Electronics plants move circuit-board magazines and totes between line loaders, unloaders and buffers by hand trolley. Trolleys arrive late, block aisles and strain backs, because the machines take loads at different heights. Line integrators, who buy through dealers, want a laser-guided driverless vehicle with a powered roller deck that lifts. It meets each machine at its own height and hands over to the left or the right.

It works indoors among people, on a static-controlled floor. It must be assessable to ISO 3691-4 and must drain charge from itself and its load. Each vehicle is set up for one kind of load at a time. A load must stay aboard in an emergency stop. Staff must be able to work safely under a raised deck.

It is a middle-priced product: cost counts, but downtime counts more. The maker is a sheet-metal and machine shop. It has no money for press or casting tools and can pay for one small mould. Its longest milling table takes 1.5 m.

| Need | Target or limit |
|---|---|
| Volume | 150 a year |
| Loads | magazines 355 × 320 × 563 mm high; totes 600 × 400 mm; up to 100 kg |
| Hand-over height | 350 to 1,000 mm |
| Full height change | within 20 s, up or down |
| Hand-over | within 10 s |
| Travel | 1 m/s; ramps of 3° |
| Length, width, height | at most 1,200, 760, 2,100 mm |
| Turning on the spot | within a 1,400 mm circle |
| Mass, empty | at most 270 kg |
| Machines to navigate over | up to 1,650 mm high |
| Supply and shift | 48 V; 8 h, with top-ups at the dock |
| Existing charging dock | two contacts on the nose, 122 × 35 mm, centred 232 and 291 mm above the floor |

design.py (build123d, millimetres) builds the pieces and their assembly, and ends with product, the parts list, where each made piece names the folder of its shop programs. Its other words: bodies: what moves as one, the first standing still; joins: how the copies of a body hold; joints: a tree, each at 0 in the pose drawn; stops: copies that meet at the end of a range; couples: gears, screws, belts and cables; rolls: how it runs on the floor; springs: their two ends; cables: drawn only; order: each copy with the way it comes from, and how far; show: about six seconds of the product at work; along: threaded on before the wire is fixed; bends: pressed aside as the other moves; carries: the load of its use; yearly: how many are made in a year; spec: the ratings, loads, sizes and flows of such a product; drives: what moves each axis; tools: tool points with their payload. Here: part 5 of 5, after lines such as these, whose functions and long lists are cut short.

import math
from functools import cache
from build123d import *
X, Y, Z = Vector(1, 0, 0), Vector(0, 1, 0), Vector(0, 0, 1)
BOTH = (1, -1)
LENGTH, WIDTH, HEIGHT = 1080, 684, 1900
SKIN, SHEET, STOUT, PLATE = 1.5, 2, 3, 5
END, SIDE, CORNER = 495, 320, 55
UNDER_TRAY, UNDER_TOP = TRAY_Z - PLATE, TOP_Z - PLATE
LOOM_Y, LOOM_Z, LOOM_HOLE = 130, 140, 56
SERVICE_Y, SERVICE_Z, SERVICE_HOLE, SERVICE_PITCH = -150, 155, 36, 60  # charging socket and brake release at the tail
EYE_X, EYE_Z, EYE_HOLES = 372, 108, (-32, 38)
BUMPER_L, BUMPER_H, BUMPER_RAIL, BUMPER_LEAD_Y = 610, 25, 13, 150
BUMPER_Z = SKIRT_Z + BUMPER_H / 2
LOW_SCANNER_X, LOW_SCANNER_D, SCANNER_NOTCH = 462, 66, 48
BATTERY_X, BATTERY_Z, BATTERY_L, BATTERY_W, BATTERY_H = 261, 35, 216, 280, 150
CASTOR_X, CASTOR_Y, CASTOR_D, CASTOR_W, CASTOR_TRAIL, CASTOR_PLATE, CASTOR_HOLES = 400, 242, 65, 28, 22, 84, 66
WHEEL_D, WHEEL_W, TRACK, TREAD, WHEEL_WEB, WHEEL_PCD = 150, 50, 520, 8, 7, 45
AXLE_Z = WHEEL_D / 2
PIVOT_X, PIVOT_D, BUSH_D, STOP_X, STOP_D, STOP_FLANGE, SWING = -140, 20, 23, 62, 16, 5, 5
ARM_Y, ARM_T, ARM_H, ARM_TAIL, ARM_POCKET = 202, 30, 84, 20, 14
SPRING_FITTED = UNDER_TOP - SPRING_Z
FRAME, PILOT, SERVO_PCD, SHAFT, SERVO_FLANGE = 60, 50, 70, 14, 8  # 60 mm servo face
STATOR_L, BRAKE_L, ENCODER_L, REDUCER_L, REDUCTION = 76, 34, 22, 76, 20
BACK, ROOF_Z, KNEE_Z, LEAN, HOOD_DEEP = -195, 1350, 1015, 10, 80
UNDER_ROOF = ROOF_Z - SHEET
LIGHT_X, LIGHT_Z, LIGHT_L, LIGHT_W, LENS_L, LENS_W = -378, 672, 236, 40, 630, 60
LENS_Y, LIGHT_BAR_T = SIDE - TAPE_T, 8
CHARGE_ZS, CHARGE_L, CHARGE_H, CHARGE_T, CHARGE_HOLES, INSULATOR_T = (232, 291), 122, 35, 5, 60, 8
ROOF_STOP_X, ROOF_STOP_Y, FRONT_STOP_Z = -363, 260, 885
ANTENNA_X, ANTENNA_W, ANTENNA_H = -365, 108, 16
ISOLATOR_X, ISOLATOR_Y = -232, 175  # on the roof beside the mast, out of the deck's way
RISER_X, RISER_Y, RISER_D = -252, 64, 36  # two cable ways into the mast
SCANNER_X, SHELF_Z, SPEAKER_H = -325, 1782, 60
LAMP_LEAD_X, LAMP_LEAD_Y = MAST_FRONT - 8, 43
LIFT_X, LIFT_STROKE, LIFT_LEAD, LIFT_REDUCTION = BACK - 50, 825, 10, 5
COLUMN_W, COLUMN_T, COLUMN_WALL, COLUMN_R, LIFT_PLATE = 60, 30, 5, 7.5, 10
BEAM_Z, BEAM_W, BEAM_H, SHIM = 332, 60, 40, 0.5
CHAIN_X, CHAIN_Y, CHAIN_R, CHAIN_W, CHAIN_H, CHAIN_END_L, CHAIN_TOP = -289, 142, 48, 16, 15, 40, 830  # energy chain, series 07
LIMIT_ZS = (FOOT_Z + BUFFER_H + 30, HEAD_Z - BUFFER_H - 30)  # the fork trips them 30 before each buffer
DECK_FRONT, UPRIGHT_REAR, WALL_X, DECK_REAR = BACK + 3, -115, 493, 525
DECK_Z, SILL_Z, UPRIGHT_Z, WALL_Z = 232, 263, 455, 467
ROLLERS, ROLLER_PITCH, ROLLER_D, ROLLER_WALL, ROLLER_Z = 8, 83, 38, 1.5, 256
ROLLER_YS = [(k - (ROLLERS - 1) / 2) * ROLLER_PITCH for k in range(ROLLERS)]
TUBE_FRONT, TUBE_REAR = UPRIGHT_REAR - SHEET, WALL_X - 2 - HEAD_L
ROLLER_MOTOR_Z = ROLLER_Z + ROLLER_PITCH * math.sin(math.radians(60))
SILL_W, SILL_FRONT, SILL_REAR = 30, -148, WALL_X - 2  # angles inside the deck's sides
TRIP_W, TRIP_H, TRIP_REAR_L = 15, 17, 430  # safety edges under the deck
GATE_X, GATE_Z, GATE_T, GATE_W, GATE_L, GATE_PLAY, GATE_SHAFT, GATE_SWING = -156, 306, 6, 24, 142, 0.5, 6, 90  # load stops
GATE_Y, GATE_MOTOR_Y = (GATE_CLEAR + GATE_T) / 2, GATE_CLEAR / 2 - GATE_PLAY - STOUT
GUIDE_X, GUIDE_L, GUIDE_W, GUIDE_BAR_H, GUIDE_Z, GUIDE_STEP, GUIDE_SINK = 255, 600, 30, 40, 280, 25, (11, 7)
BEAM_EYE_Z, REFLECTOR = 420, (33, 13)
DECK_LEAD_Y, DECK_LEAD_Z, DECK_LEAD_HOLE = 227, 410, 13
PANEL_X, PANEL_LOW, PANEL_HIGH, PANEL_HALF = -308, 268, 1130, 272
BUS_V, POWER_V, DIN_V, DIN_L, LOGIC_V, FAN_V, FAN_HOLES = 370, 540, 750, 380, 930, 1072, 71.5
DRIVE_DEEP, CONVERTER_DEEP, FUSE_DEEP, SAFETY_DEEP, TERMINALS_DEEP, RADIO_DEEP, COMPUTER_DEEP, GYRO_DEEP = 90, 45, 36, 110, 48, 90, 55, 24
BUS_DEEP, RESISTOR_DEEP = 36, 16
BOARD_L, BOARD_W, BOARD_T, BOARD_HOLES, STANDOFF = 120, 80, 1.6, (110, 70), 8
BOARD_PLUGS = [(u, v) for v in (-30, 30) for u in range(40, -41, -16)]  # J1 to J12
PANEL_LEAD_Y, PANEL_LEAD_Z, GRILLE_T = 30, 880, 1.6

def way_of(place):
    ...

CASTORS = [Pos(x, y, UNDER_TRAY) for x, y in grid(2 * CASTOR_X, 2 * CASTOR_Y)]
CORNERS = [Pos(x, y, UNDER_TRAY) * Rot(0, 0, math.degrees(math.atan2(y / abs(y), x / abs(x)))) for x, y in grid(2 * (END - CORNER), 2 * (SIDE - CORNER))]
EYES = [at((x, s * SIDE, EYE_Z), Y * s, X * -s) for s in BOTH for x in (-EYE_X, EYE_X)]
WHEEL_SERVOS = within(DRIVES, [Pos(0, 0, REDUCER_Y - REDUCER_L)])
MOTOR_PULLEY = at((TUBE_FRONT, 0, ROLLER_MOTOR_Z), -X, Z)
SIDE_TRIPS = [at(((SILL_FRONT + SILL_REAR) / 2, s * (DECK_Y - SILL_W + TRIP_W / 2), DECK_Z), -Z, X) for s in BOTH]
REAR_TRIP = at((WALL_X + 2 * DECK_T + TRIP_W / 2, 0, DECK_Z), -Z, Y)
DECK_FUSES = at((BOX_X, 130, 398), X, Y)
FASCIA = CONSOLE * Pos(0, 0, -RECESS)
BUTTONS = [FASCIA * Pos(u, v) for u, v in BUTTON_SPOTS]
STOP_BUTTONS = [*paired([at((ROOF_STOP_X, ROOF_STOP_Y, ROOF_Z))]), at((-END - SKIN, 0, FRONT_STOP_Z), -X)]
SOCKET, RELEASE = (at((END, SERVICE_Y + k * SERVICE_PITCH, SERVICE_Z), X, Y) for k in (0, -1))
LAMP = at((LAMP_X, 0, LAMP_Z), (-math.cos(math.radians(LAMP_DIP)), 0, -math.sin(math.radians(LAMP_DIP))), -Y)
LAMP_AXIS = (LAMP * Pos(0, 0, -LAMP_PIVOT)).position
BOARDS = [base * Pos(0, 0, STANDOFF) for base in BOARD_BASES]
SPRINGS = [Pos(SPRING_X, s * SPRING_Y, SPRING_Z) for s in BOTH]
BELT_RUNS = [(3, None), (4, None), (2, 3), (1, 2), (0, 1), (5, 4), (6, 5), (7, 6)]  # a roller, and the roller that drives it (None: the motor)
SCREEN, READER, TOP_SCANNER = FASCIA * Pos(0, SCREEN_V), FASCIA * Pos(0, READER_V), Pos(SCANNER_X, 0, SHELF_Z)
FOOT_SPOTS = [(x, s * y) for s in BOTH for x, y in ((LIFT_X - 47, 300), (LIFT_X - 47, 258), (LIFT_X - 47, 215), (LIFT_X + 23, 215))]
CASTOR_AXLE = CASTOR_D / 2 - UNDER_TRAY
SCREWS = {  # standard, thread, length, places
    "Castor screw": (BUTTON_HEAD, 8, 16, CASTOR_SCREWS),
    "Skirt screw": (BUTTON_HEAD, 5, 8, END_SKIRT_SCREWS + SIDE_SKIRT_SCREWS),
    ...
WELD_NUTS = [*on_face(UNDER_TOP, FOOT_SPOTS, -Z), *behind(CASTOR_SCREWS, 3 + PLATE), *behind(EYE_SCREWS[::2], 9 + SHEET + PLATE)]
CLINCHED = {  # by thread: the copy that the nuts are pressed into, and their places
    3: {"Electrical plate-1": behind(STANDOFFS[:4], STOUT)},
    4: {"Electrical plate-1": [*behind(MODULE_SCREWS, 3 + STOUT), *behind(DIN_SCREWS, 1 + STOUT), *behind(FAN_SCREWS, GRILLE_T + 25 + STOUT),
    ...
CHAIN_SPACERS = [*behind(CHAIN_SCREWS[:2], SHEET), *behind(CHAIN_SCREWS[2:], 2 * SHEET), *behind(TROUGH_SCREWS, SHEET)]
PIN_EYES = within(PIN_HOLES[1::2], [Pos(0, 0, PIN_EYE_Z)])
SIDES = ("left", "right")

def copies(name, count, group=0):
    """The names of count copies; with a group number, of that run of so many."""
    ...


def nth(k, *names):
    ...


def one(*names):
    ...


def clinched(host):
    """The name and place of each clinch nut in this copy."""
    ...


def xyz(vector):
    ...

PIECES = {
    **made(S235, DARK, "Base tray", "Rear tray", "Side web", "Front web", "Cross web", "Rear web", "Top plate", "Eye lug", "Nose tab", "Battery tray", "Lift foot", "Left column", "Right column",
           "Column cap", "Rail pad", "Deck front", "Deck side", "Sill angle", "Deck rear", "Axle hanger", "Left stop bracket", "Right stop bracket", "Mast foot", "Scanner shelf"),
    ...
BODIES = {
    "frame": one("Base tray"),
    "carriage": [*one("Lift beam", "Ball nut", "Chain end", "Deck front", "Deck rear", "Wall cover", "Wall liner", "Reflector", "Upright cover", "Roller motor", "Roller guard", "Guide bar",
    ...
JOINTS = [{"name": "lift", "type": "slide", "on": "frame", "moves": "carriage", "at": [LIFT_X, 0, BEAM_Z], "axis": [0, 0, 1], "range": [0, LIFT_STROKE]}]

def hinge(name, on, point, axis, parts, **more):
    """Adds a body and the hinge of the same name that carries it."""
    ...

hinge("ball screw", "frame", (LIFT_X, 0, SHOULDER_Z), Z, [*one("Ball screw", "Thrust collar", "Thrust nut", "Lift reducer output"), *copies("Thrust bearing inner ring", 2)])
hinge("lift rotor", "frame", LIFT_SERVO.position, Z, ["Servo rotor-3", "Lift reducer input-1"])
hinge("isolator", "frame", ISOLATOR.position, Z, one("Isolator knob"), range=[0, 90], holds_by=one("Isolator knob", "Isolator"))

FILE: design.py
for k, eye in enumerate(PIN_EYES):
    hinge(f"{SIDES[k]} pin ring", "frame", eye.position, Y, nth(k, "Lock pin ring"), slack=True)
hinge("conveyor", "carriage", MOTOR_PULLEY.position, X, one("Roller motor shaft", "Motor pulley", "Pulley set screw"))
for k, y in enumerate(ROLLER_YS):
    hinge(f"roller {k + 1}", "carriage", (TUBE_FRONT, y, ROLLER_Z), X, [*nth(k, "Roller tube"), *copies("Roller head", 2, k), *copies("Roller bearing outer ring", 2, k)])
for k, (side, s) in enumerate(zip(SIDES, BOTH)):
    hinge(f"{side} arm", "frame", (PIVOT_X, s * (ARM_Y + ARM_T / 2), AXLE_Z), -Y,
          [*nth(k, "Swing arm", "Spring seat", "Reducer case", "Bearing housing", "Servo stator", "Servo brake", "Servo encoder"), *copies("Pivot bush", 2, k),
           *copies("Wheel bearing outer ring", 2, k), *copies("Reducer screw", 4, k), *copies("Servo screw", 4, k)], range=[-SWING, SWING])
    hinge(f"{side} wheel", f"{side} arm", (0, s * TRACK / 2, AXLE_Z), -Y,
          [*nth(k, "Wheel axle", "Axle spacer", "Axle nut", "Wheel hub", "Tyre", "Reducer output"), *copies("Wheel bearing inner ring", 2, k), *copies("Wheel screw", 4, k)])
    hinge(f"{side} rotor", f"{side} arm", WHEEL_SERVOS[k].position, -Y, nth(k, "Servo rotor", "Reducer input"))
    hinge(f"{side} stop", "carriage", (GATE_X, s * GATE_Y, GATE_Z), Y, nth(k, "Stop arm", "Stop motor shaft", "Stop arm set screw"), range=[0, GATE_SWING])
for k, (castor, eye) in enumerate(zip(CASTORS, EYES)):
    hinge(f"swivel {k + 1}", "frame", castor.position, Z, nth(k, "Castor fork"))
    hinge(f"castor {k + 1}", f"swivel {k + 1}", (castor * Pos(CASTOR_TRAIL, 0, CASTOR_AXLE)).position, -Y, nth(k, "Castor wheel"))
    hinge(f"eye {k + 1}", "frame", (eye * Pos(0, 0, 10)).position, Plane(eye).x_dir, nth(k, "Eye ring"), range=[0, 180], holds_by=nth(k, "Eye ring", "Eye saddle"))


def joined(how, base, others):
    return [[other, base, how] for other in others]


TRAY_NUTS = [(f"Weld nut-{k + 1}", place) for k, place in enumerate(WELD_NUTS)][len(FOOT_SPOTS):]
TRAYS = {"Base tray-1": -1, "Rear tray-1": 1}
JOINS = [
    *([nut, tray, "weld"] for tray, end in TRAYS.items() for nut, place in TRAY_NUTS if place.position.X * end > 0),
    *joined("weld", "Base tray-1", [*copies("Side web", 2), "Front web-1", "Cross web-1", "Eye lug-1", "Eye lug-3"]),
    *joined("weld", "Rear tray-1", [*copies("Side web", 2), "Rear web-1", "Cross web-2", "Eye lug-2", "Eye lug-4"]),
    *(join for web in copies("Side web", 2) for join in joined("weld", web, one("Front web", "Rear web"))),
    *joined("weld", "Top plate-1", [*copies("Side web", 2), *copies("Cross web", 2), *copies("Eye lug", 4), *copies("Nose tab", 2), *copies("Weld nut", 8), *one("Front web", "Rear web", "Rear band")]),
    *joined("weld", "Lift foot-1", one("Left column", "Right column")),
    *(join for k, side in enumerate(SIDES) for join in joined("weld", f"{side.title()} column-1", nth(k, "Column cap", "Rail pad"))),  # pads are stitch welded, 40 in 120, and straightened before milling
    *joined("weld", "Deck rear-1", copies("Deck side", 2)),
    *joined("weld", "Wall cover-1", copies("Wall boss", 5)),
    *joined("weld", "Cabinet shell-1", one("Hood", "Roof")),
    *joined("weld", "Hood-1", ["Roof-1", *copies("Console boss", 6)]),
    *joined("weld", "Front strip-1", copies("Strip stud", 4)),
    *joined("weld", "Left mast half-1", one("Mast foot", "Scanner shelf", "Chin", "Right mast half")),
    *joined("weld", "Right mast half-1", one("Mast foot", "Scanner shelf", "Chin")),
    *joined("clamp", "DIN rail-1", one("Safety controller", "Terminal block", "Radio")),
    *([nut, host, "press"] for host in dict.fromkeys(host for hosts in CLINCHED.values() for host in hosts) for nut, _ in clinched(host)),
    *([f"Loom grommet-{k + 1}", ("Front web-1", *copies("Cross web", 2))[k // 2], "snap"] for k in range(6)), ["Service grommet-1", "Rear web-1", "snap"],
    *joined("glue", "Spot lamp-1", copies("Lamp lens", 2)), ["Screen glass-1", "Touch screen-1", "glue"],  # they come fitted by their makers
    ["Lock pin-1", "Left column-1", "snap"], ["Lock pin-2", "Right column-1", "snap"],
    *joined("glue", "Rear panel-1", one("Left brush", "Right brush")), ["Deck rear edge-1", "Deck rear-1", "glue"],
    ["Deck grommet-1", "Deck front-1", "snap"], ["Plate grommet-1", "Electrical plate-1", "snap"], ["Lamp grommet-1", "Chin-1", "snap"],
    ["Reflector-1", "Deck rear-1", "glue"],
    *(join for k, side in enumerate(SIDES) for face in (f"{side.title()} skin-1", f"Side lens-{k + 1}") for join in joined("glue", face, copies("Lens tape", 2, k))),
]
for k in (0, 1):
    JOINS += [*joined("press", f"Swing arm-{k + 1}", copies("Pivot bush", 2, k)), *joined("press", f"Bearing housing-{k + 1}", copies("Wheel bearing outer ring", 2, k)),
              [*nth(k, "Bumper grommet", "End skirt"), "snap"], [*nth(k, "Mast grommet"), "Head plate-1", "snap"],
              [*nth(k, "Sill angle", "Deck side"), "weld"], [*nth(k, "Deck side edge", "Sill angle"), "glue"],
              [*nth(k, "Tyre", "Wheel hub"), "overmould"], [*nth(k, "Safety edge", "Bumper rail"), "snap"], [*nth(k, "Light bar", "Side lens"), "glue"]]
for k in range(ROLLERS):
    JOINS += joined("press", f"Roller tube-{k + 1}", copies("Roller head", 2, k))
JOINS += [[*nth(k, "Roller bearing outer ring", "Roller head"), "press"] for k in range(2 * ROLLERS)]


def belt_couple(k, roller, driver):
    end = 1 if driver is None else 2
    source = ("conveyor", "Motor pulley-1") if driver is None else (f"roller {driver + 1}", f"Roller head-{2 * driver + end}")
    return {"follows": f"roller {roller + 1}", "drive": source[0], "between": [f"Roller head-{2 * roller + end}", source[1]], "belt": f"Roller belt-{k + 1}"}


COUPLES = [
    *({"follows": f"{side} rotor", "drive": f"{side} wheel", "ratio": REDUCTION, "between": nth(k, "Reducer input", "Reducer output"), "unit": True} for k, side in enumerate(SIDES)),
    {"follows": "ball screw", "drive": "lift", "ratio": -360 / LIFT_LEAD, "between": one("Ball screw", "Ball nut"), "unit": True},
    {"follows": "lift rotor", "drive": "ball screw", "ratio": LIFT_REDUCTION, "between": one("Lift reducer input", "Lift reducer output"), "unit": True},
    *(belt_couple(k, *run) for k, run in enumerate(BELT_RUNS)),
]


def put(parts, way=None, travel=60):
    step = {"put": [parts] if isinstance(parts, str) else parts}
    return step if way is None else {**step, "from": xyz(way), "travel": travel}


def group(name, steps, way, travel):
    """Builds the steps on the bench, then brings them in as one."""
    return [{"group": name, "steps": steps}, put(f"@{name}", way, travel)]


def drive_in(name, first=0, count=None, recess=2):
    """The steps that drive these screws, one step for each direction."""
    _, _, length, places = SCREWS[name]
    ways = {}
    for k, place in list(enumerate(places))[first:][:count]:
        ways.setdefault(tuple(xyz(way_of(place))), []).append(f"{name}-{k + 1}")
    return [put(names, way, length + recess) for way, names in ways.items()]


def with_nuts(host):
    """The steps that lay a piece down and press its clinch nuts in."""
    ways = {}
    for nut, place in clinched(host):
        ways.setdefault(tuple(xyz(way_of(place))), []).append(nut)
    return [put(host), *(put(nuts, way, 4) for way, nuts in ways.items())]


def nutted(host, way, travel):
    """Brings in a piece whose clinch nuts were pressed in on the bench."""
    return group(f"{host} with nuts".lower(), with_nuts(host), way, travel)


def bearing(name, k):
    return nth(k, f"{name} bearing inner ring", f"{name} bearing outer ring")


def servo(k):
    return nth(k, "Servo stator", "Servo rotor", "Servo brake", "Servo encoder")


def drive_unit(k, out):
    hub = [put(nth(k, "Bearing housing")), put(bearing("Wheel", 2 * k), -out, 20), put(nth(k, "Axle spacer"), out, 30), put(bearing("Wheel", 2 * k + 1), out, 20),
           put(nth(k, "Wheel axle"), out, 70), put(nth(k, "Axle nut"), -out, 15)]
    return group(f"{SIDES[k]} drive", [
        put(nth(k, "Swing arm")), put(nth(2 * k, "Pivot bush"), -out, 20), put(nth(2 * k + 1, "Pivot bush"), out, 20),
        put(nth(k, "Reducer case", "Reducer input", "Reducer output"), -out), *group(f"{SIDES[k]} hub", hub, out, 40), *drive_in("Reducer screw", 4 * k, 4),
        put(servo(k), -out, 40), *drive_in("Servo screw", 4 * k, 4)], -Z, 160)


def wheel(k, out):
    """With the vehicle jacked up and the side skirt off, a wheel comes out of its spigot, drops under the band and leaves sideways."""
    name = f"{SIDES[k]} tyre"
    return [{"group": name, "steps": [put(nth(k, "Wheel hub")), {"put": nth(k, "Tyre"), "in_place": "poured"}]},  # injected round the hub in a mould
            {"put": [f"@{name}"], "path": [xyz(out * 12), xyz(-Z * 30.3), xyz(out * 90)]}, *drive_in("Wheel screw", 4 * k, 4)]


def roller(k):
    return group(f"roller set {k + 1}", [
        put(nth(k, "Roller axle")), put(bearing("Roller", 2 * k), -X, 90), put(bearing("Roller", 2 * k + 1), X), put(nth(2 * k, "Roller head"), -X, 100),
        put(nth(k, "Roller tube"), X, 630), put(nth(2 * k + 1, "Roller head"), X), put(nth(k, "Axle hanger"), -X, 20)], Z, 260)


def load_stop(k, out):
    return group(f"{SIDES[k]} load stop", [
        put(f"{SIDES[k].title()} stop bracket-1"), put(nth(k, "Stop motor", "Stop motor shaft"), -out, 40), *drive_in("Stop motor screw", 4 * k, 4),
        put(copies("End switch", 2, k), -out, 10), put(copies("End switch nut", 2, k), -out, 30), put(nth(k, "Stop arm"), out, 20), *drive_in("Stop arm set screw", k, 1)], Z, 220)


def tray_nuts(tray):
    """The steps that weld on one tray's nuts."""
    return [put([nut for nut, place in TRAY_NUTS if place.position.X * TRAYS[tray] > 0 and way_of(place).dot(way) > 0.5], way, 10) for way in (Z, Y, -Y)]


def board(k, way):
    return [put(copies("Standoff", 4, k), way, 10), put(nth(k, "Control board"), way, 20), *drive_in("Board screw", 4 * k, 4)]


FACING = way_of(FASCIA)
CHASSIS_STEPS = [
    put("Base tray-1"), *tray_nuts("Base tray-1"), put(copies("Side web", 2), Z, 160), *group("rear tray", [put("Rear tray-1"), *tray_nuts("Rear tray-1")], -Z, 60),
    put([*copies("Cross web", 2), *one("Front web", "Rear web")], Z, 110), put(copies("Eye lug", 4), Z),
    *group("chassis top", [put("Top plate-1"), put(copies("Weld nut", 8), -Z), put(copies("Nose tab", 2), -Z)], Z, 80), put("Rear band-1", Z, 90),
    put([*copies("Loom grommet", 6), "Service grommet-1"], -X, 10), put(one("Service socket", "Release switch"), X),
    *({"put": [f"Button nut-{k}"], "path": [xyz(-X * 46), xyz(-Y * place.position.Y), xyz(-Z * 170)]} for k, place in ((10, SOCKET), (11, RELEASE))),  # up through the scanner's notch
    *drive_unit(0, Y), *drive_unit(1, -Y), put("Pivot shaft-1", Y, 570), put("Pivot washer-1", Y), put("Pivot washer-2", -Y), *drive_in("Pivot screw"),
    put("Stop pin-1", -Y, 40), put("Stop pin-2", Y, 40), *drive_in("Stop pin screw"), *wheel(0, Y), *wheel(1, -Y),
    put(copies("Spring seat", 2), Z, 130), put(copies("Wheel spring", 2), Z, 120), put(copies("Spring cap", 2), Z, 40), *drive_in("Spring cap screw"),
    *(put(nth(k, "Castor plate", "Castor fork", "Castor wheel"), -Z) for k in range(4)), *drive_in("Castor screw"), put("Floor strap-1", -Z, 100), *drive_in("Earth screw"),
    *(step for k, way in enumerate((-X, X)) for step in group(
        f"scanner {k + 1}", [*with_nuts(f"Scanner plate-{k + 1}"), put(nth(k, "Low scanner", "Low scanner window"), -Z, 30),
                             *drive_in("Low scanner screw", 4 * k, 4)], way, 110)),
    *drive_in("Scanner plate screw"), put(copies("Corner sensor", 4), -Z), *drive_in("Sensor screw"),
    put("Battery tray-1", Z, 170), put("Battery-1", Z, 170), put("Battery strap-1", Z, 110), *drive_in("Battery screw"),
    put("Side skirt-1", Y, 90), put("Side skirt-2", -Y, 90),
    *nutted("End skirt-1", -X, 40), *nutted("End skirt-2", X, 40), *drive_in("Skirt screw"),
    put("Bumper rail-1", -X), put("Bumper rail-2", X), *drive_in("Bumper screw"), put("Bumper grommet-1", -X, 20), put("Bumper grommet-2", X, 20),
    put("Safety edge-1", -X, 20), put("Safety edge-2", X, 20),
]
LIFT_STEPS = [
    *group("lift frame", [
        put("Lift foot-1"), put(one("Left column", "Right column"), Z), put(copies("Column cap", 2), Z), put("Rail pad-1", -Y), put("Rail pad-2", Y),
        put("Lift rail-1", -Y), put("Lift rail-2", Y), *drive_in("Rail screw", recess=12),
        put("Thrust housing-1", Z), put(bearing("Thrust", 0), Z), put(bearing("Thrust", 1), Z), put("Thrust cap-1", Z), *drive_in("Thrust screw"), put(["Buffer-1", "Buffer-3"], Z, 10)], Z, 60),
    *drive_in("Foot screw"),
    *group("lift carriage", [
        put("Lift beam-1"), put("Beam shim-1", Y), put("Beam shim-2", -Y), put("Fork-1", Y), put("Fork-2", -Y), *drive_in("Beam screw"), put(copies("Rail block", 2), Y), put(copies("Rail block", 2, 1), -Y), *drive_in("Block screw"),
        put("Pin lug-1", Y), put("Pin lug-2", -Y), *drive_in("Pin lug screw"), put(one("Ball screw", "Ball nut"), -Z, 1050), *drive_in("Ball nut screw"), put(copies("Chain spacer", 2), -X, 10), put("Chain end-1", -X, 20), *drive_in("Chain screw", 0, 2)], Z, 1190),
    put("Thrust collar-1", -Z, 50), put("Thrust nut-1", -Z, 50),
    *group("lift head", [put("Head plate-1"), put(["Buffer-2", "Buffer-4"], -Z, 10), put(one("Lift reducer case", "Lift reducer input", "Lift reducer output"), Z, 20),
                         *drive_in("Lift reducer screw")], Z, 60),
    *drive_in("Head plate screw"), put(copies("Limit switch", 2), -X), *drive_in("Limit switch screw"),
    *group("electrics", [
        *with_nuts("Electrical plate-1"), put("Plate grommet-1", -X, 10),
        put(copies("Chain spacer", len(CHAIN_SPACERS))[2:], X, 10), put("Chain trough-1", X, 40), *drive_in("Trough screw"), put("Chain end-2", X, 30), *drive_in("Chain screw", 2),
        put("DIN rail-1", -X), *drive_in("DIN rail screw"), put("Terminal block-1", Y, 260), put("Safety controller-1", Y, 120), put("Radio-1", -Y, 120),
        put([*copies("Servo drive", 3), *copies("Contactor", 3), *one("Converter", "Fuse", "Busbar", "Precharge resistor", "Computer", "Gyro")], -X), *drive_in("Module screw"),
        put(one("Fan frame", "Fan rotor"), -X), put("Fan guard-1", -X), *drive_in("Fan screw"), *board(0, -X)], -X, 220),
    *drive_in("Electrical plate screw"),
    *nutted("Rear panel-1", X, 60), *drive_in("Rear panel screw"), put("Service door-1", X, 20), *drive_in("Door screw"),
    put(one("Left brush", "Right brush"), X, 10), put("Hatch cover-1", Z), *drive_in("Hatch screw"),
]
DECK_STEPS = [  # the rollers and all that the upright holds go in with the deck on its forks, and come out so
    *group("deck", [
        put("Deck rear-1"), *(step for k, out in enumerate((Y, -Y)) for step in group(f"{SIDES[k]} sill", [put(nth(k, "Deck side")), put(nth(k, "Sill angle"), -out)], out, 60)),
        put("Deck front-1", -X), *drive_in("Deck side screw"), put("Deck grommet-1", -X, 10), put([*copies("Deck side edge", 2), "Deck rear edge-1"], -Z, 20)], Z, 300),
    *drive_in("Fork screw"), *drive_in("Tine screw"),
    *(step for k in range(ROLLERS) for step in roller(k)), *drive_in("Hanger screw"),
    *group("conveyor motor", [put(one("Roller motor", "Roller motor shaft")), put("Motor pulley-1", X, 40), *drive_in("Pulley set screw")], X, 60), *drive_in("Roller motor screw"),
    *({"put": [belt], "in_place": "wound"} for belt in copies("Roller belt", ROLLERS)),  # they are endless: stretched over the heads as each roller is laid in
    *drive_in("Axle screw"),
    *load_stop(0, Y), *load_stop(1, -Y), *drive_in("Stop bracket screw"), put([*one("Photocell", "Deck fuse block"), *copies("End photocell", 2)], X), *drive_in("Photocell screw"),
    *drive_in("Deck fuse screw", recess=FUSE_DEEP + 6), *board(1, X), put("Reflector-1", -X), put("Wall liner-1", -X, 10), *drive_in("Liner screw"), {"put": ["Roller guard-1"], "path": [[-6, 0, 0], [0, 0, 240]]},
    *nutted("Upright cover-1", Z, 190), *drive_in("Upright screw"),
    *group("wall", [put("Wall cover-1"), put(copies("Wall boss", 5), -X)], X, 50), *drive_in("Wall screw"),
    put(copies("Guide spacer", 2), Z), put("Guide bar-1", Z), *drive_in("Guide screw"),
]
CABINET_STEPS = [
    {"group": "cabinet", "steps": [
        *with_nuts("Cabinet shell-1"), *nutted("Hood-1", -X, 100), put("Roof-1", Z), put(copies("Console boss", 6), -FACING), put("Console gasket-1", -FACING, 320),
        *group("console", [
            put("Console plate-1"), put("Screen bezel-1", FACING), put(one("Touch screen", "Screen glass"), FACING), *drive_in("Screen screw"), put(copies("Screen rail", 2), FACING),
            *drive_in("Screen rail screw"), put("Card reader-1", FACING), *drive_in("Reader screw"),
            *(put(nth(k, "Panel button", "Panel button cap"), FACING) for k in range(6)), put(copies("Button nut", 9)[3:], -FACING)], -FACING, 320),
        *drive_in("Console screw"), put("Charging insulator-1", X), *drive_in("Insulator screw"), put(copies("Charging plate", 2), -X), *drive_in("Charging screw"),
        *(put(copies(f"Charging {part}", 4), X, 25) for part in ("sleeve", "washer", "spring washer", "nut")),
        *group("strip", [put("Front strip-1"), put(copies("Strip stud", 4), X)], -X, 20), put(copies("Strip nut", 4), X, 15),
        *(put(nth(k, "Stop button", "Stop button head"), way_of(place)) for k, place in enumerate(STOP_BUTTONS)), put(copies("Button nut", 2), -Z), put("Button nut-3", X),
        put("Antenna-1", Z), put("Antenna nut-1", -Z), put(one("Isolator", "Isolator knob"), -Z, 30), *drive_in("Isolator screw")]},
    {"put": ["@cabinet"], "path": [[-1, 0, 0], [0, 0, 1320]]},  # lowered clear of everything, then pushed back onto the nose tabs
    *drive_in("Nose screw"), put(copies("Column shim", 2), Z, 1160), *drive_in("Column screw"),
    *({"put": nth(k, "Lug shim"), "path": [xyz(-Z * EYE_HOLES[1]), xyz(Y * 30 * s)]} for k, s in enumerate(BOTH)),
    *(put(nth(k, "Lock pin", "Lock pin ring"), X, 100) for k in (0, 1)), put(copies("Mast grommet", 2), Z, 20), put(servo(2), Z, 40), *drive_in("Servo screw", 8),
    *group("head", [
        put("Mast foot-1"), *nutted("Left mast half-1", Z, 60), *nutted("Right mast half-1", -Y, 60), *nutted("Scanner shelf-1", -X, 150),
        put("Chin-1", -Z, 100), put("Lamp grommet-1", -Z, 10), put("Mast cover-1", -X, 130), *drive_in("Mast cover screw"),
        {"put": ["Speaker-1"], "path": [[95, 0, 0], [0, 0, 220]]}, put("Lamp bracket-1", -Z), *drive_in("Lamp bracket screw"),
        put(["Spot lamp-1", *copies("Lamp lens", 2)], way_of(LAMP)), *drive_in("Lamp screw"), put("Lamp nut-1", Y, 10),
        put(one("Top scanner", "Top scanner window", "Top scanner cap"), Z, 90), *drive_in("Top scanner screw"), *nutted("Head cap-1", Z, 160), *drive_in("Head cap screw")], Z, 220),
    *drive_in("Mast screw"),
    *(step for k, (side, out) in enumerate(zip(SIDES, (Y, -Y))) for step in group(
        f"{side} cover", [put(f"{side.title()} skin-1"), put(copies("Lens tape", 2, k), -out), put(nth(k, "Side lens"), -out), put(nth(k, "Light bar"), -out)], out, 280)),
    *drive_in("Skin screw"), put("Side inset-1", Y), put("Side inset-2", -Y), *drive_in("Inset screw"),
    *(put(nth(k, "Eye saddle", "Eye ring"), way_of(eye)) for k, eye in enumerate(EYES)), *drive_in("Eye screw"),
]


def cable(d, finish, *corners, bodies=("frame",), change=0):
    """A cable through corners, each rounded to 3.2 diameters. From the corner numbered change on it lies on the second body."""
    points = [c.position if isinstance(c, Location) else Vector(c) for c in corners]
    ways = [(b - a).normalized() for a, b in zip(points, points[1:])]
    body = lambda k: bodies[-1] if k >= change else bodies[0]
    through = [[body(0), xyz(points[0]), xyz(ways[0])]]
    for k, (a, b) in enumerate(zip(ways, ways[1:]), 1):
        reach = 3.2 * d * math.tan(math.radians(a.get_angle(b)) / 2)
        through += [[body(k), xyz(points[k] - a * reach), xyz(a)], [body(k), xyz(points[k] + b * reach), xyz(b)]]
    return {"d": d, "finish": finish, "through": [*through, [body(len(ways)), xyz(points[-1]), xyz(ways[-1])]]}


def from_plug(k, number, x):
    """The first two corners of a cable on plug J<number> of board k."""
    plug = (BOARDS[k] * Pos(*BOARD_PLUGS[number - 1], BOARD_T)).position
    return plug, (x, plug.Y, plug.Z)


def into(place, u, v, face, lead):
    """The last two corners of a cable that enters a unit from behind."""
    return place * Pos(u, v, face - lead), place * Pos(u, v, face)


def bridge(x, y0, y1):
    """The corners of a link between the tops of two modules in the power row."""
    return (x, y0, ROW_TOP), (x, y0, ROW_TOP + 40), (x, y1, ROW_TOP + 40), (x, y1, ROW_TOP)


PLUS, MINUS, MOTOR, SIGNAL, GUARDED = "red rubber", "black rubber", "orange rubber", "grey rubber", "yellow rubber"
ROW_LOW, ROW_TOP, PLUG_Z, FUSE_Z, CHARGER_Z = POWER_V - 70, POWER_V + 70, POWER_V + 54, POWER_V + 58, POWER_V - 50
DRIVE_X, CONVERTER_X, FUSE_X, COMPUTER_X = (PANEL_X - deep - 8 for deep in (DRIVE_DEEP, CONVERTER_DEEP, FUSE_DEEP, COMPUTER_DEEP))
STUD_X, SAFETY_X, TERMINALS_X, LINK_X = PANEL_X - 62, PANEL_X - SAFETY_DEEP, PANEL_X - TERMINALS_DEEP, PANEL_X - 27
TERMINALS_TOP, SAFETY_LOW, COMPUTER_LOW, COMPUTER_TOP = DIN_V + 30, DIN_V - 50, LOGIC_V - 65, LOGIC_V + 65
BATTERY_PLUG_X, BATTERY_PLUG_Z, CHARGE_X = BATTERY_X - BATTERY_L / 2 - 6, BATTERY_Z + BATTERY_H - 20, SHEET - END - CHARGE_T + 25
SENSOR_Z, EDGE_X, LOW_PLUG_X, LIMIT_X = UNDER_TRAY - 14, END + 7, LOW_SCANNER_X - 37, LIFT_X - COLUMN_W / 2 - 12
BUS_X, BUS_PLUG_Z, BUS_LOW, BUS_TOP, RESISTOR_X = PANEL_X - BUS_DEEP - 8, BUS_V + 8, BUS_V - 24, BUS_V + 24, PANEL_X - RESISTOR_DEEP - 8
ISOLATOR_FACE, ISOLATOR_Z, SAFETY_SIDE = ISOLATOR_X - 24, UNDER_ROOF - 33, 85
LIFT_PLUG_Z, LIFT_ENCODER_Z = (UNDER_ROOF + REDUCER_L + rise for rise in (STATOR_L - 18, STATOR_L + BRAKE_L + 10))
STOP_LEAD_Y, STOP_LEAD_Z, SWITCH_LEAD_Y = GATE_MOTOR_Y - 12.5, GATE_Z + 62.5, GATE_MOTOR_Y - 27.5
TRIP_Y, TRIP_Z, DECK_FUSE_LOW = SIDE_TRIPS[0].position.Y, DECK_Z - TRIP_H / 2, DECK_FUSES.position.Z - 24
ON_DECK = {"bodies": ("carriage",)}


def battery_lead(s):
    return (BATTERY_PLUG_X, s * 15, BATTERY_PLUG_Z), (90, s * 15, BATTERY_PLUG_Z), (-120, s * 115, 152), (-328, s * 115, 152), (-328, s * 115, 260)


def sensor_end(k, v):
    return CORNERS[k] * Pos(14, v, SENSOR_Z - UNDER_TRAY), CORNERS[k] * Pos(27, v, SENSOR_Z - UNDER_TRAY)


def to_tail(z, rise):
    """The corners of a cable along the right loom and past the battery."""
    return (-345, -149, z), (180, -149, z), (360, SERVICE_Y, SERVICE_Z + rise), (400, SERVICE_Y, SERVICE_Z + rise)


def in_chain(d, finish, fixed=(), moving=()):
    """A cable that hangs in the energy chain's loop, from corners on the frame to corners on the carriage."""
    head = cable(d, finish, *fixed, (CHAIN_X, CHAIN_Y - CHAIN_R, CHAIN_TOP - CHAIN_END_L / 2), (CHAIN_X, CHAIN_Y - CHAIN_R, CHAIN_TOP - CHAIN_END_L))
    tail = cable(d, finish, (CHAIN_X, CHAIN_Y + CHAIN_R, BEAM_Z - 5), (CHAIN_X, CHAIN_Y + CHAIN_R, BEAM_Z), *moving, **ON_DECK)
    return {**head, "through": head["through"] + tail["through"]}


# Electrics. Fixed cables are tied to webs and plates; ties and plugs are not drawn
# 48 V, 45 A peak: battery (60 A protection) > isolator > fuse box (60 A) > contactors 1 and 2 in series > busbar's plus pole > three servo drives (15 A each, 45 A for a second),
#   on 10 and 6 mm2 cores. The resistor bridges contactor 2 and precharges the drives. Battery, drives, converter, charging plate and socket each have their own lead to the minus pole.
#   Each drive feeds its motor and brake by an orange cable and reads its absolute encoder by a grey one. Contactor 3 joins the upper charging plate to a 30 A fuse (20 A).
#   The service socket lies on the other 30 A fuse, with no contactor: a charger on it wakes a flat battery, and works the converter and the lift.
# 24 V, 12.5 A: the converter, on the 10 A fuse > fused terminals > safety controller, the drives' logic, radio, computer, top scanner, touch panel, card reader, gyro and cabinet board.
# Safety controller (yellow cables): feeds and reads two low scanners, four corner sensors, two bumper edges and three deck edges; reads three stop buttons, the reset button (the lowest on the
#   left), the release switch, the contactors' mirror contacts and the three encoders; works both contactor coils, the drives' safe torque off and, by a 10 A relay, the roller motor's supply.
#   It picks the scanners' fields by speed and direction, down to a docking field under 0.1 m/s, and passes their warning fields to the computer. It holds the lift to 20 mm/s over the last 150 mm down.
#   The lift's own drive is set to give at most 3,400 N over the last 100 mm up.
#   Scanner or edge: the drives brake on a ramp, then their torque is off and the brakes close at rest. Stop button: the same, and both contactors open. Logic and encoders stay live throughout.
#   Release switch: torque off, and 24 V to the two wheel brakes alone, so that the vehicle can be pushed.
# Computer: top scanner, radio and safety controller by Ethernet; touch panel, card reader and battery by serial lines; drives and gyro on CAN ports of their own;
#   a third CAN line > cabinet board > terminals > energy chain > deck board, whose jumper sets the terminator.
# Cabinet board: J1, J2 supply and CAN; J3 coil of contactor 3; J4, J11 lift limits; J5, J6 light bars; J7, J10 five buttons; J8 spot lamp; J9 speaker; J12 fan.
# Energy chain: one hybrid cable from the terminals to the deck's fuse block, with the roller motor's supply (1.5 mm2, 5 A peak), the board's supply, CAN and the deck edges' loop.
#   The loop runs in series through both side edges and ends at the rear edge, which alone has the 8k2 end resistor.
# Deck: the fuse block feeds the roller motor directly (6.3 A) and the board's J1 (2 A). J3 gives the motor's driver run and direction; J5, J6 load stops (0.15 A, limited to 0.33 A);
#   J7. Wheels and lift wait until both stops are closed, or the deck is empty.
CABLES = [
    cable(7, PLUS, *battery_lead(1), (-388, 185, 400), (-388, 185, ISOLATOR_Z), (ISOLATOR_FACE, 185, ISOLATOR_Z)),
    cable(7, PLUS, (ISOLATOR_FACE, 165, ISOLATOR_Z), (-330, 165, ISOLATOR_Z), (-330, -205, ISOLATOR_Z), (-330, -205, FUSE_Z + 16)),
    cable(7, MINUS, *battery_lead(-1), (-328, -45, 310), (-328, -45, BUS_LOW)),
    cable(7, PLUS, (FUSE_X, -196, FUSE_Z), (-430, -196, FUSE_Z), (-430, -76, POWER_V), (STUD_X, -76, POWER_V)),
    cable(7, PLUS, (STUD_X, -54, POWER_V), (-415, -54, POWER_V), (-415, 54, POWER_V), (STUD_X, 54, POWER_V)),
    cable(7, PLUS, (STUD_X, 76, POWER_V), (-430, 76, POWER_V), (-430, 24, BUS_PLUG_Z), (BUS_X, 24, BUS_PLUG_Z)),
    *(cable(3, PLUS, (RESISTOR_X, y, BUS_PLUG_Z), (STUD_X + 4, y, BUS_PLUG_Z), (STUD_X + 4, stud, 480), (STUD_X + 4, stud, POWER_V - 5)) for y, stud in ((82, 54), (94, 76))),
    *(cable(5, finish, (x, s * 50, BUS_TOP), (x, s * 50, 432), (x, s * 114, 432), (x, s * 114, ROW_LOW)) for finish, x in ((MINUS, -322), (PLUS, -334)) for s in BOTH),
    *(cable(5, finish, (x, 12, BUS_TOP), (x, 12, ROW_LOW)) for finish, x in ((MINUS, -322), (PLUS, -334))),
    cable(4, PLUS, (FUSE_X, -213, FUSE_Z), (-456, -213, FUSE_Z), (-456, 212, PLUG_Z), (CONVERTER_X, 212, PLUG_Z)),
    cable(4, MINUS, (-325, 212, ROW_LOW), (-325, 212, 315), (-325, 45, 315), (-325, 45, BUS_LOW)),
    cable(5, PLUS, (STUD_X, -216, CHARGER_Z), (-405, -216, CHARGER_Z), (-405, -216, FUSE_Z - 22), (FUSE_X + 8, -216, FUSE_Z - 22)),
    cable(5, PLUS, (STUD_X, -194, CHARGER_Z), (-445, -194, CHARGER_Z), (-445, -CHARGE_HOLES / 2, CHARGE_ZS[1]), (CHARGE_X, -CHARGE_HOLES / 2, CHARGE_ZS[1])),
    cable(5, MINUS, (BUS_X, 0, BUS_PLUG_Z), (-445, 0, BUS_PLUG_Z), (-445, CHARGE_HOLES / 2, CHARGE_ZS[0]), (CHARGE_X, CHARGE_HOLES / 2, CHARGE_ZS[0])),
    cable(5, PLUS, (-335, -235, FUSE_Z - 8), (-335, -262, FUSE_Z - 8), (-335, -262, 420), (-345, -149, 260), *to_tail(149, 5), SOCKET * Pos(0, 5, -30)),
    cable(5, MINUS, (BUS_X, -24, BUS_PLUG_Z), (-378, -24, BUS_PLUG_Z), (-378, -149, 260), (-378, -149, 140), *to_tail(140, -2), SOCKET * Pos(0, -2, -30)),

    *(cable(d, finish, (x, s * LOOM_Y, ROW_LOW), (x, s * LOOM_Y, z), (-150, s * LOOM_Y, z), (-85, s * y, AXLE_Z), (end, s * y, AXLE_Z), bodies=("frame", f"{side} arm"), change=3)
      for side, s in zip(SIDES, BOTH) for d, finish, x, z, y, end in ((7, MOTOR, -364, 122, 82, -42), (5, SIGNAL, -346, LOOM_Z, 20, -38))),
    cable(7, MOTOR, (DRIVE_X, -7, PLUG_Z), (-440, -7, PLUG_Z), (-440, -30, 940), (-395, -68, 1080), (-395, -68, 1280), (LIFT_X - 5, -68, 1280), (LIFT_X - 5, -68, LIFT_PLUG_Z),
          (LIFT_X - 5, -FRAME / 2 - 12, LIFT_PLUG_Z)),
    cable(5, SIGNAL, (DRIVE_X, 5, PLUG_Z), (-428, 5, PLUG_Z), (-428, -18, 940), (-386, -58, 1080), (-386, -58, 1268), (LIFT_X + 2, -58, 1268), (LIFT_X + 2, -58, LIFT_ENCODER_Z),
          (LIFT_X + 2, -FRAME / 2 - 8, LIFT_ENCODER_Z)),

    cable(6, SIGNAL, (LINK_X, 235, ROW_TOP), (LINK_X, 235, 675), (LINK_X, 50, 675), (LINK_X, 50, DIN_V - 30)),
    cable(6, SIGNAL, (LINK_X, 60, DIN_V), (LINK_X, SAFETY_SIDE, DIN_V)),
    cable(4, SIGNAL, (LINK_X, -60, DIN_V), (LINK_X, -100, DIN_V)),
    cable(4, SIGNAL, (LINK_X, -45, TERMINALS_TOP), (LINK_X, -45, COMPUTER_LOW)),
    cable(4, SIGNAL, (LINK_X, 0, DIN_V - 30), (LINK_X, 0, ROW_TOP)),
    *(cable(4, finish, *bridge(x, s * 13, s * 117)) for finish, x in ((SIGNAL, LINK_X), (SIGNAL, -352), (GUARDED, -370)) for s in BOTH),  # 24 V, CAN and the safety lines, from drive to drive
    cable(4, SIGNAL, *from_plug(0, 1, -360), (-360, 80, 860), (LINK_X, 52, 830), (LINK_X, 52, TERMINALS_TOP)),
    cable(3, SIGNAL, (TERMINALS_X, -24, DIN_V + 10), (-376, -24, DIN_V + 10), (-376, -24, FAN_V + 8), (-376, -130, FAN_V + 8), (PANEL_X - GYRO_DEEP - 8, -130, FAN_V + 8)),
    cable(3, SIGNAL, (TERMINALS_X, -12, DIN_V + 10), (-376, -12, DIN_V + 10), (-376, -12, 1150), *into(SCREEN, 10, 0, STOUT - 32, 35)),
    cable(3, SIGNAL, (TERMINALS_X, 0, DIN_V + 10), (-376, 0, DIN_V + 10), (-376, 0, 1040), *into(READER, -3, 0, -10, 35)),
    cable(4, SIGNAL, (TERMINALS_X, 12, DIN_V + 10), (-376, 12, DIN_V + 10), (-376, 12, 1232), (-300, 58, 1232), (LIFT_X, 58, 1232), (LIFT_X, 58, 1600), (LIFT_X, 8, 1700), (LIFT_X, 8, SHELF_Z + 33),
          (SCANNER_X + 47.5, 8, SHELF_Z + 33)),

    *(cable(4, GUARDED, (-388, SAFETY_SIDE, z), (-388, s * 36, z), (-388, s * 36, 330), (-335, s * 75, 240), (-335, s * 75, SENSOR_Z), (-455, s * 170, SENSOR_Z),
            (-456, s * 250, SENSOR_Z), *sensor_end(front, s * 8)) for s, front, z in ((1, 2, 722), (-1, 3, 734))),
    *(cable(4, GUARDED, (-396, SAFETY_SIDE, z), (-396, s * 44, z), (-396, s * 44, 330), (-340, s * 114, 200), (-340, s * 114, 133), (60, s * 114, 133), (108, s * 168, SENSOR_Z),
            (455, s * 168, SENSOR_Z), (456, s * 250, SENSOR_Z), *sensor_end(rear, s * 8)) for s, rear, z in ((1, 0, 728), (-1, 1, 740))),
    cable(4, GUARDED, (-320, 110, SAFETY_LOW), (-320, 110, 665), (-320, 65, 620), (-320, 65, POWER_V + 23)),
    cable(4, GUARDED, (-320, 92, SAFETY_LOW), (-320, 92, 686), (-320, -65, 686), (-320, -65, POWER_V + 23)),
    cable(5, GUARDED, (-370, 140, SAFETY_LOW), (-370, 140, ROW_TOP)),
    cable(4, GUARDED, (SAFETY_X, 100, 765), (-436, 100, 765), (-436, 100, FRONT_STOP_Z), *into(STOP_BUTTONS[2], 0, 0, -44, 16)),
    cable(4, GUARDED, (SAFETY_X, 165, 765), (-436, 165, 765), (-436, ROOF_STOP_Y, 870), *into(STOP_BUTTONS[0], 0, 0, -44, 200)),
    cable(4, GUARDED, (SAFETY_X, 120, 780), (-448, 120, 780), (-448, -ROOF_STOP_Y, 780), (-448, -ROOF_STOP_Y, 870), *into(STOP_BUTTONS[1], 0, 0, -44, 200)),
    cable(3, GUARDED, (SAFETY_X, 145, 780), (-432, 145, 780), (-432, 178, 1060), *into(BUTTONS[3], 0, -5, -32, 30)),
    cable(4, GUARDED, (SAFETY_X, 100, 725), (-470, 100, 725), (-470, -149, 660), (-400, -149, 260), (-400, -149, 131), *to_tail(131, -9), (END - 58, SERVICE_Y, SERVICE_Z - 9), *into(RELEASE, 0, 0, -45, 13)),
    cable(5, GUARDED, (-400, 163, SAFETY_LOW), (-400, 163, 260), (-400, 30, 170), (-378, 30, 130), (-378, 30, 60), (-LOW_PLUG_X, 30, 60)),

    cable(4, GUARDED, (-390, 163, SAFETY_LOW), (-390, 163, 200), (-378, 60, 130), (-378, 60, BUMPER_Z), (-450, BUMPER_LEAD_Y, BUMPER_Z), (-EDGE_X, BUMPER_LEAD_Y, BUMPER_Z)),
    cable(5, GUARDED, (-378, 163, SAFETY_LOW), (-378, 163, 132), (-330, 149, 132), (70, 149, 132), (110, 158, 60), (395, 158, 60), (395, 30, 60), (LOW_PLUG_X, 30, 60)),
    cable(4, GUARDED, (-366, 163, SAFETY_LOW), (-366, 163, 148), (-330, 149, 148), (115, 149, 148), (115, -BUMPER_LEAD_Y, 100), (115, -BUMPER_LEAD_Y, BUMPER_Z),
          (EDGE_X, -BUMPER_LEAD_Y, BUMPER_Z)),

    cable(4, SIGNAL, *from_plug(0, 2, -385), (-385, -35, 900), (COMPUTER_X + 8, -35, 900)),
    cable(4, SIGNAL, (-352, 95, DIN_V + 50), (-352, 95, 835), (-352, -38, 835), (-352, -38, COMPUTER_LOW)),
    cable(4, SIGNAL, (-347, -80, COMPUTER_LOW), (-347, -80, 680), (-352, -143, 670), (-352, -143, ROW_TOP)),
    cable(3, SIGNAL, (-356, -170, COMPUTER_LOW), (-356, -170, 300), (-356, -130, 220), (-356, -130, 158), (-120, -130, 158), (90, -25, BATTERY_PLUG_Z), (BATTERY_PLUG_X, -25, BATTERY_PLUG_Z)),
    cable(5, SIGNAL, (-340, -130, COMPUTER_LOW), (-340, -130, DIN_V + 50)),
    cable(4, SIGNAL, (-322, -130, COMPUTER_TOP), (-322, -130, FAN_V - 24)),
    cable(3, MINUS, (-378, -108, DIN_V + 50), (-378, -108, 1260), (ANTENNA_X, 0, 1305), (ANTENNA_X, 0, ROOF_Z - 14)),
    cable(5, SIGNAL, (-350, -75, COMPUTER_TOP), (-350, -75, 1150), *into(SCREEN, 30, 0, STOUT - 32, 35)),
    cable(4, SIGNAL, (COMPUTER_X, -55, LOGIC_V + 49), (-425, -55, LOGIC_V + 49), *into(READER, 3, 0, -10, 35)),
    cable(6, SIGNAL, (LINK_X, -60, COMPUTER_TOP), (LINK_X, -60, 1245), (-305, 68, 1245), (LIFT_X, 68, 1245), (LIFT_X, 68, 1600), (LIFT_X, 20, 1700),
          (LIFT_X, 20, SHELF_Z + 33), (SCANNER_X + 47.5, 20, SHELF_Z + 33)),

    cable(3, SIGNAL, *from_plug(0, 3, -400), (-400, 112, 830), (-400, -255, 830), (-345, -255, CHARGER_Z), (-345, -228, CHARGER_Z)),
    cable(4, SIGNAL, *from_plug(0, 4, -345), (-345, 128, 860), (-345, 268, 860), (-345, 268, LIMIT_ZS[0]), (LIMIT_X, 268, LIMIT_ZS[0])),
    cable(4, SIGNAL, *from_plug(0, 11, -345), (-345, 144, 1020), (-345, 268, 1100), (-345, 268, LIMIT_ZS[1]), (LIMIT_X, 268, LIMIT_ZS[1])),
    cable(4, SIGNAL, *from_plug(0, 5, -412), (-412, -200, 900), (-395, -270, 900), (-395, STOUT + LIGHT_BAR_T - LENS_Y, 900)),
    cable(4, SIGNAL, *from_plug(0, 6, LIGHT_X), (LIGHT_X, LENS_Y - STOUT - LIGHT_BAR_T, 900)),
    cable(3, SIGNAL, *from_plug(0, 12, -334), (-334, 160, FAN_V), (-325, 70, FAN_V), (-325, 40, FAN_V)),
    cable(4, SIGNAL, *from_plug(0, 7, -400), *into(BUTTONS[0], 0, -5, -32, 30)),
    cable(4, SIGNAL, *from_plug(0, 10, -370), *into(BUTTONS[4], 0, -5, -32, 30)),
    *(cable(3, SIGNAL, *reversed(into(BUTTONS[k], 0, 5, -32, 14)), *into(BUTTONS[k + 1], 0, -5, -32, 14)) for k in (0, 1, 4)),
    cable(3, MINUS, *from_plug(0, 8, -345), (-345, 68, 1290), (RISER_X - 8, 68, 1290), (RISER_X - 8, 68, 1700), (LAMP_LEAD_X, LAMP_LEAD_Y, 1700), (LAMP_LEAD_X, LAMP_LEAD_Y, 1645),
          LAMP * Pos(-58, 0, -30), LAMP * Pos(-40, 0, -30)),
    cable(3, SIGNAL, *from_plug(0, 9, -358), (-358, 58, 1268), (RISER_X - 8, 58, 1268), (RISER_X - 8, 58, 1600), (RISER_X - 8, 15, 1690), (LAMP_AXIS.X + 24, 15, 1690)),

    in_chain(CHAIN_H, "black plastic"),  # the chain's links
    in_chain(7, MINUS, [(LINK_X, PANEL_LEAD_Y, TERMINALS_TOP), (LINK_X, PANEL_LEAD_Y, PANEL_LEAD_Z), (CHAIN_X, PANEL_LEAD_Y, PANEL_LEAD_Z), (CHAIN_X, CHAIN_Y - CHAIN_R, PANEL_LEAD_Z)],
             [(CHAIN_X, CHAIN_Y + CHAIN_R, DECK_LEAD_Z), (-250, CHAIN_Y + CHAIN_R, DECK_LEAD_Z), (-228, DECK_LEAD_Y, DECK_LEAD_Z), (-157, DECK_LEAD_Y, DECK_LEAD_Z), (-157, 175, DECK_LEAD_Z)]),
    cable(4, SIGNAL, *from_plug(1, 1, -150), (-150, -40, 385), (-150, 85, 385), **ON_DECK),
    cable(5, MOTOR, (-162, 100, DECK_FUSE_LOW), (-162, 100, ROLLER_MOTOR_Z + 18), **ON_DECK),
    cable(3, SIGNAL, *from_plug(1, 3, -150), (-150, -122, 330), (-165, -60, 330), (-165, -25, 330), **ON_DECK),
    *(cable(3, MOTOR, *from_plug(1, plug, -131), (-131, y, STOP_LEAD_Z + 10), (-131, s * STOP_LEAD_Y, STOP_LEAD_Z + 10), (GATE_X, s * STOP_LEAD_Y, STOP_LEAD_Z + 10),
            (GATE_X, s * STOP_LEAD_Y, STOP_LEAD_Z), **ON_DECK) for s, plug, y in ((1, 5, -110), (-1, 6, -220))),
    *(lead for s, plug, y in ((1, 7, -60), (-1, 10, -200)) for lead in (
        cable(3, SIGNAL, *from_plug(1, plug, -140), (-140, y, 443), (-140, s * 225, 443), (-140, s * 252, BEAM_EYE_Z), (-140, s * 268, BEAM_EYE_Z), **ON_DECK),
        cable(3, SIGNAL, *from_plug(1, plug, -148), (-148, y, 447), (-148, s * 245, 447), (-148, s * 245, GATE_Z + 82), (GATE_X, s * 262, GATE_Z + 82), (GATE_X, s * SWITCH_LEAD_Y, GATE_Z + 82), **ON_DECK),
        cable(3, SIGNAL, *from_plug(1, plug, -124), (-124, y, 443), (-124, s * 250, 443), (GATE_X + 28, s * 250, GATE_Z), (GATE_X + 28, s * SWITCH_LEAD_Y, GATE_Z), **ON_DECK))),
    cable(3, SIGNAL, *from_plug(1, 11, -132), (-132, -12, BEAM_EYE_Z), **ON_DECK),
    *(cable(3, GUARDED, (SILL_FRONT, s * TRIP_Y, TRIP_Z), (-160, s * TRIP_Y, TRIP_Z), (-160, s * 262, TRIP_Z), (-160, s * 262, 296), (-160, y, 296), (-160, y, DECK_FUSE_LOW), **ON_DECK)
      for s, y in ((1, 165), (-1, 145))),
    cable(3, GUARDED, REAR_TRIP * Pos(TRIP_REAR_L / 2, 0, TRIP_H / 2), REAR_TRIP * Pos(232, 0, TRIP_H / 2), (-152, 232, TRIP_Z), (-152, 232, 300), (-152, 170, 335), (-152, 170, DECK_FUSE_LOW), **ON_DECK),
]

STOPS_CLOSED, STOPS_OPEN = ({f"{side} stop": angle for side in SIDES} for angle in (GATE_SWING, 0))

product = {
    "name": "Laser-guided roller AGV with a lifting deck",
    "yearly": 150,
    "pieces": PIECES,
    "bodies": BODIES,
    "joins": JOINS,
    "joints": JOINTS,
    "couples": COUPLES,
    "stops": [{"joint": "lift", "at": 0, "between": ["Fork-1", "Buffer-1"]}, {"joint": "lift", "at": LIFT_STROKE, "between": ["Fork-1", "Buffer-2"]},
              *({"joint": f"{side} arm", "at": s * SWING, "between": nth(k, "Swing arm", "Stop pin")} for k, side in enumerate(SIDES) for s in BOTH),
              *({"joint": f"{side} stop", "at": GATE_SWING, "between": [f"Stop arm-{k + 1}", "Upright cover-1"]} for k, side in enumerate(SIDES))],
    "bends": [[f"{side.title()} brush-1", f"Fork-{k + 1}"] for k, side in enumerate(SIDES)],
    "springs": [{"copy": f"Wheel spring-{k + 1}", "from": [f"{side} arm", xyz(spring.position)], "to": ["frame", xyz(spring.position + Z * SPRING_FITTED)]}
                for k, (side, spring) in enumerate(zip(SIDES, SPRINGS))],
    "rolls": {"along": [-1, 0, 0], "wheels": [*([f"{side} wheel", f"Tyre-{k + 1}"] for k, side in enumerate(SIDES)), *([f"castor {k}", f"Castor wheel-{k}"] for k in (1, 2, 3, 4))]},
    "drives": [
        *({"joint": f"{side} wheel", "by": nth(k, "Servo stator", "Servo rotor"), "rated": 23, "peak": 60, "speed": 900, "brake": True} for k, side in enumerate(SIDES)),
        {"joint": "lift", "by": nth(2, "Servo stator", "Servo rotor"), "rated": 3400, "peak": 7500, "speed": 100, "brake": True},
        {"joint": "conveyor", "by": one("Roller motor", "Roller motor shaft"), "rated": 4, "peak": 8, "speed": 600},
        *({"joint": f"{side} stop", "by": nth(k, "Stop motor", "Stop motor shaft"), "rated": 1, "peak": 2.5, "speed": 48} for k, side in enumerate(SIDES)),
    ],
    "tools": [{"on": "Deck rear-1", "at": [(UPRIGHT_REAR + GUIDE_X) / 2, 0, ROLLER_Z + ROLLER_D / 2], "payload_kg": 100}],  # the load stands on the rollers, in the middle of the lane
    "carries": [{"on": copies("Roller axle", ROLLERS)[1:-1], "newtons": 1000}],  # it reaches the axles through tubes and bearings
    "cables": CABLES,
    "order": [*CHASSIS_STEPS, *LIFT_STEPS, *DECK_STEPS, *CABINET_STEPS],
    "show": [
        {"move": {"conveyor": 720}, "seconds": 1.2, "steady": True},
        {"move": STOPS_CLOSED, "seconds": 0.7},
        {"move": {"roll": 600}, "light": True, "seconds": 1.5},
        {"move": {"lift": LIFT_STROKE}, "seconds": 2.5},
        {"move": STOPS_OPEN, "seconds": 0.7},
        {"move": {"conveyor": 1440}, "seconds": 1.2, "steady": True},
    ],
    "spec": {
        "size": [LENGTH, WIDTH, HEIGHT],
        "grams": 225000,
        "volts": 48,
        "run_hours": 8,
    },
}
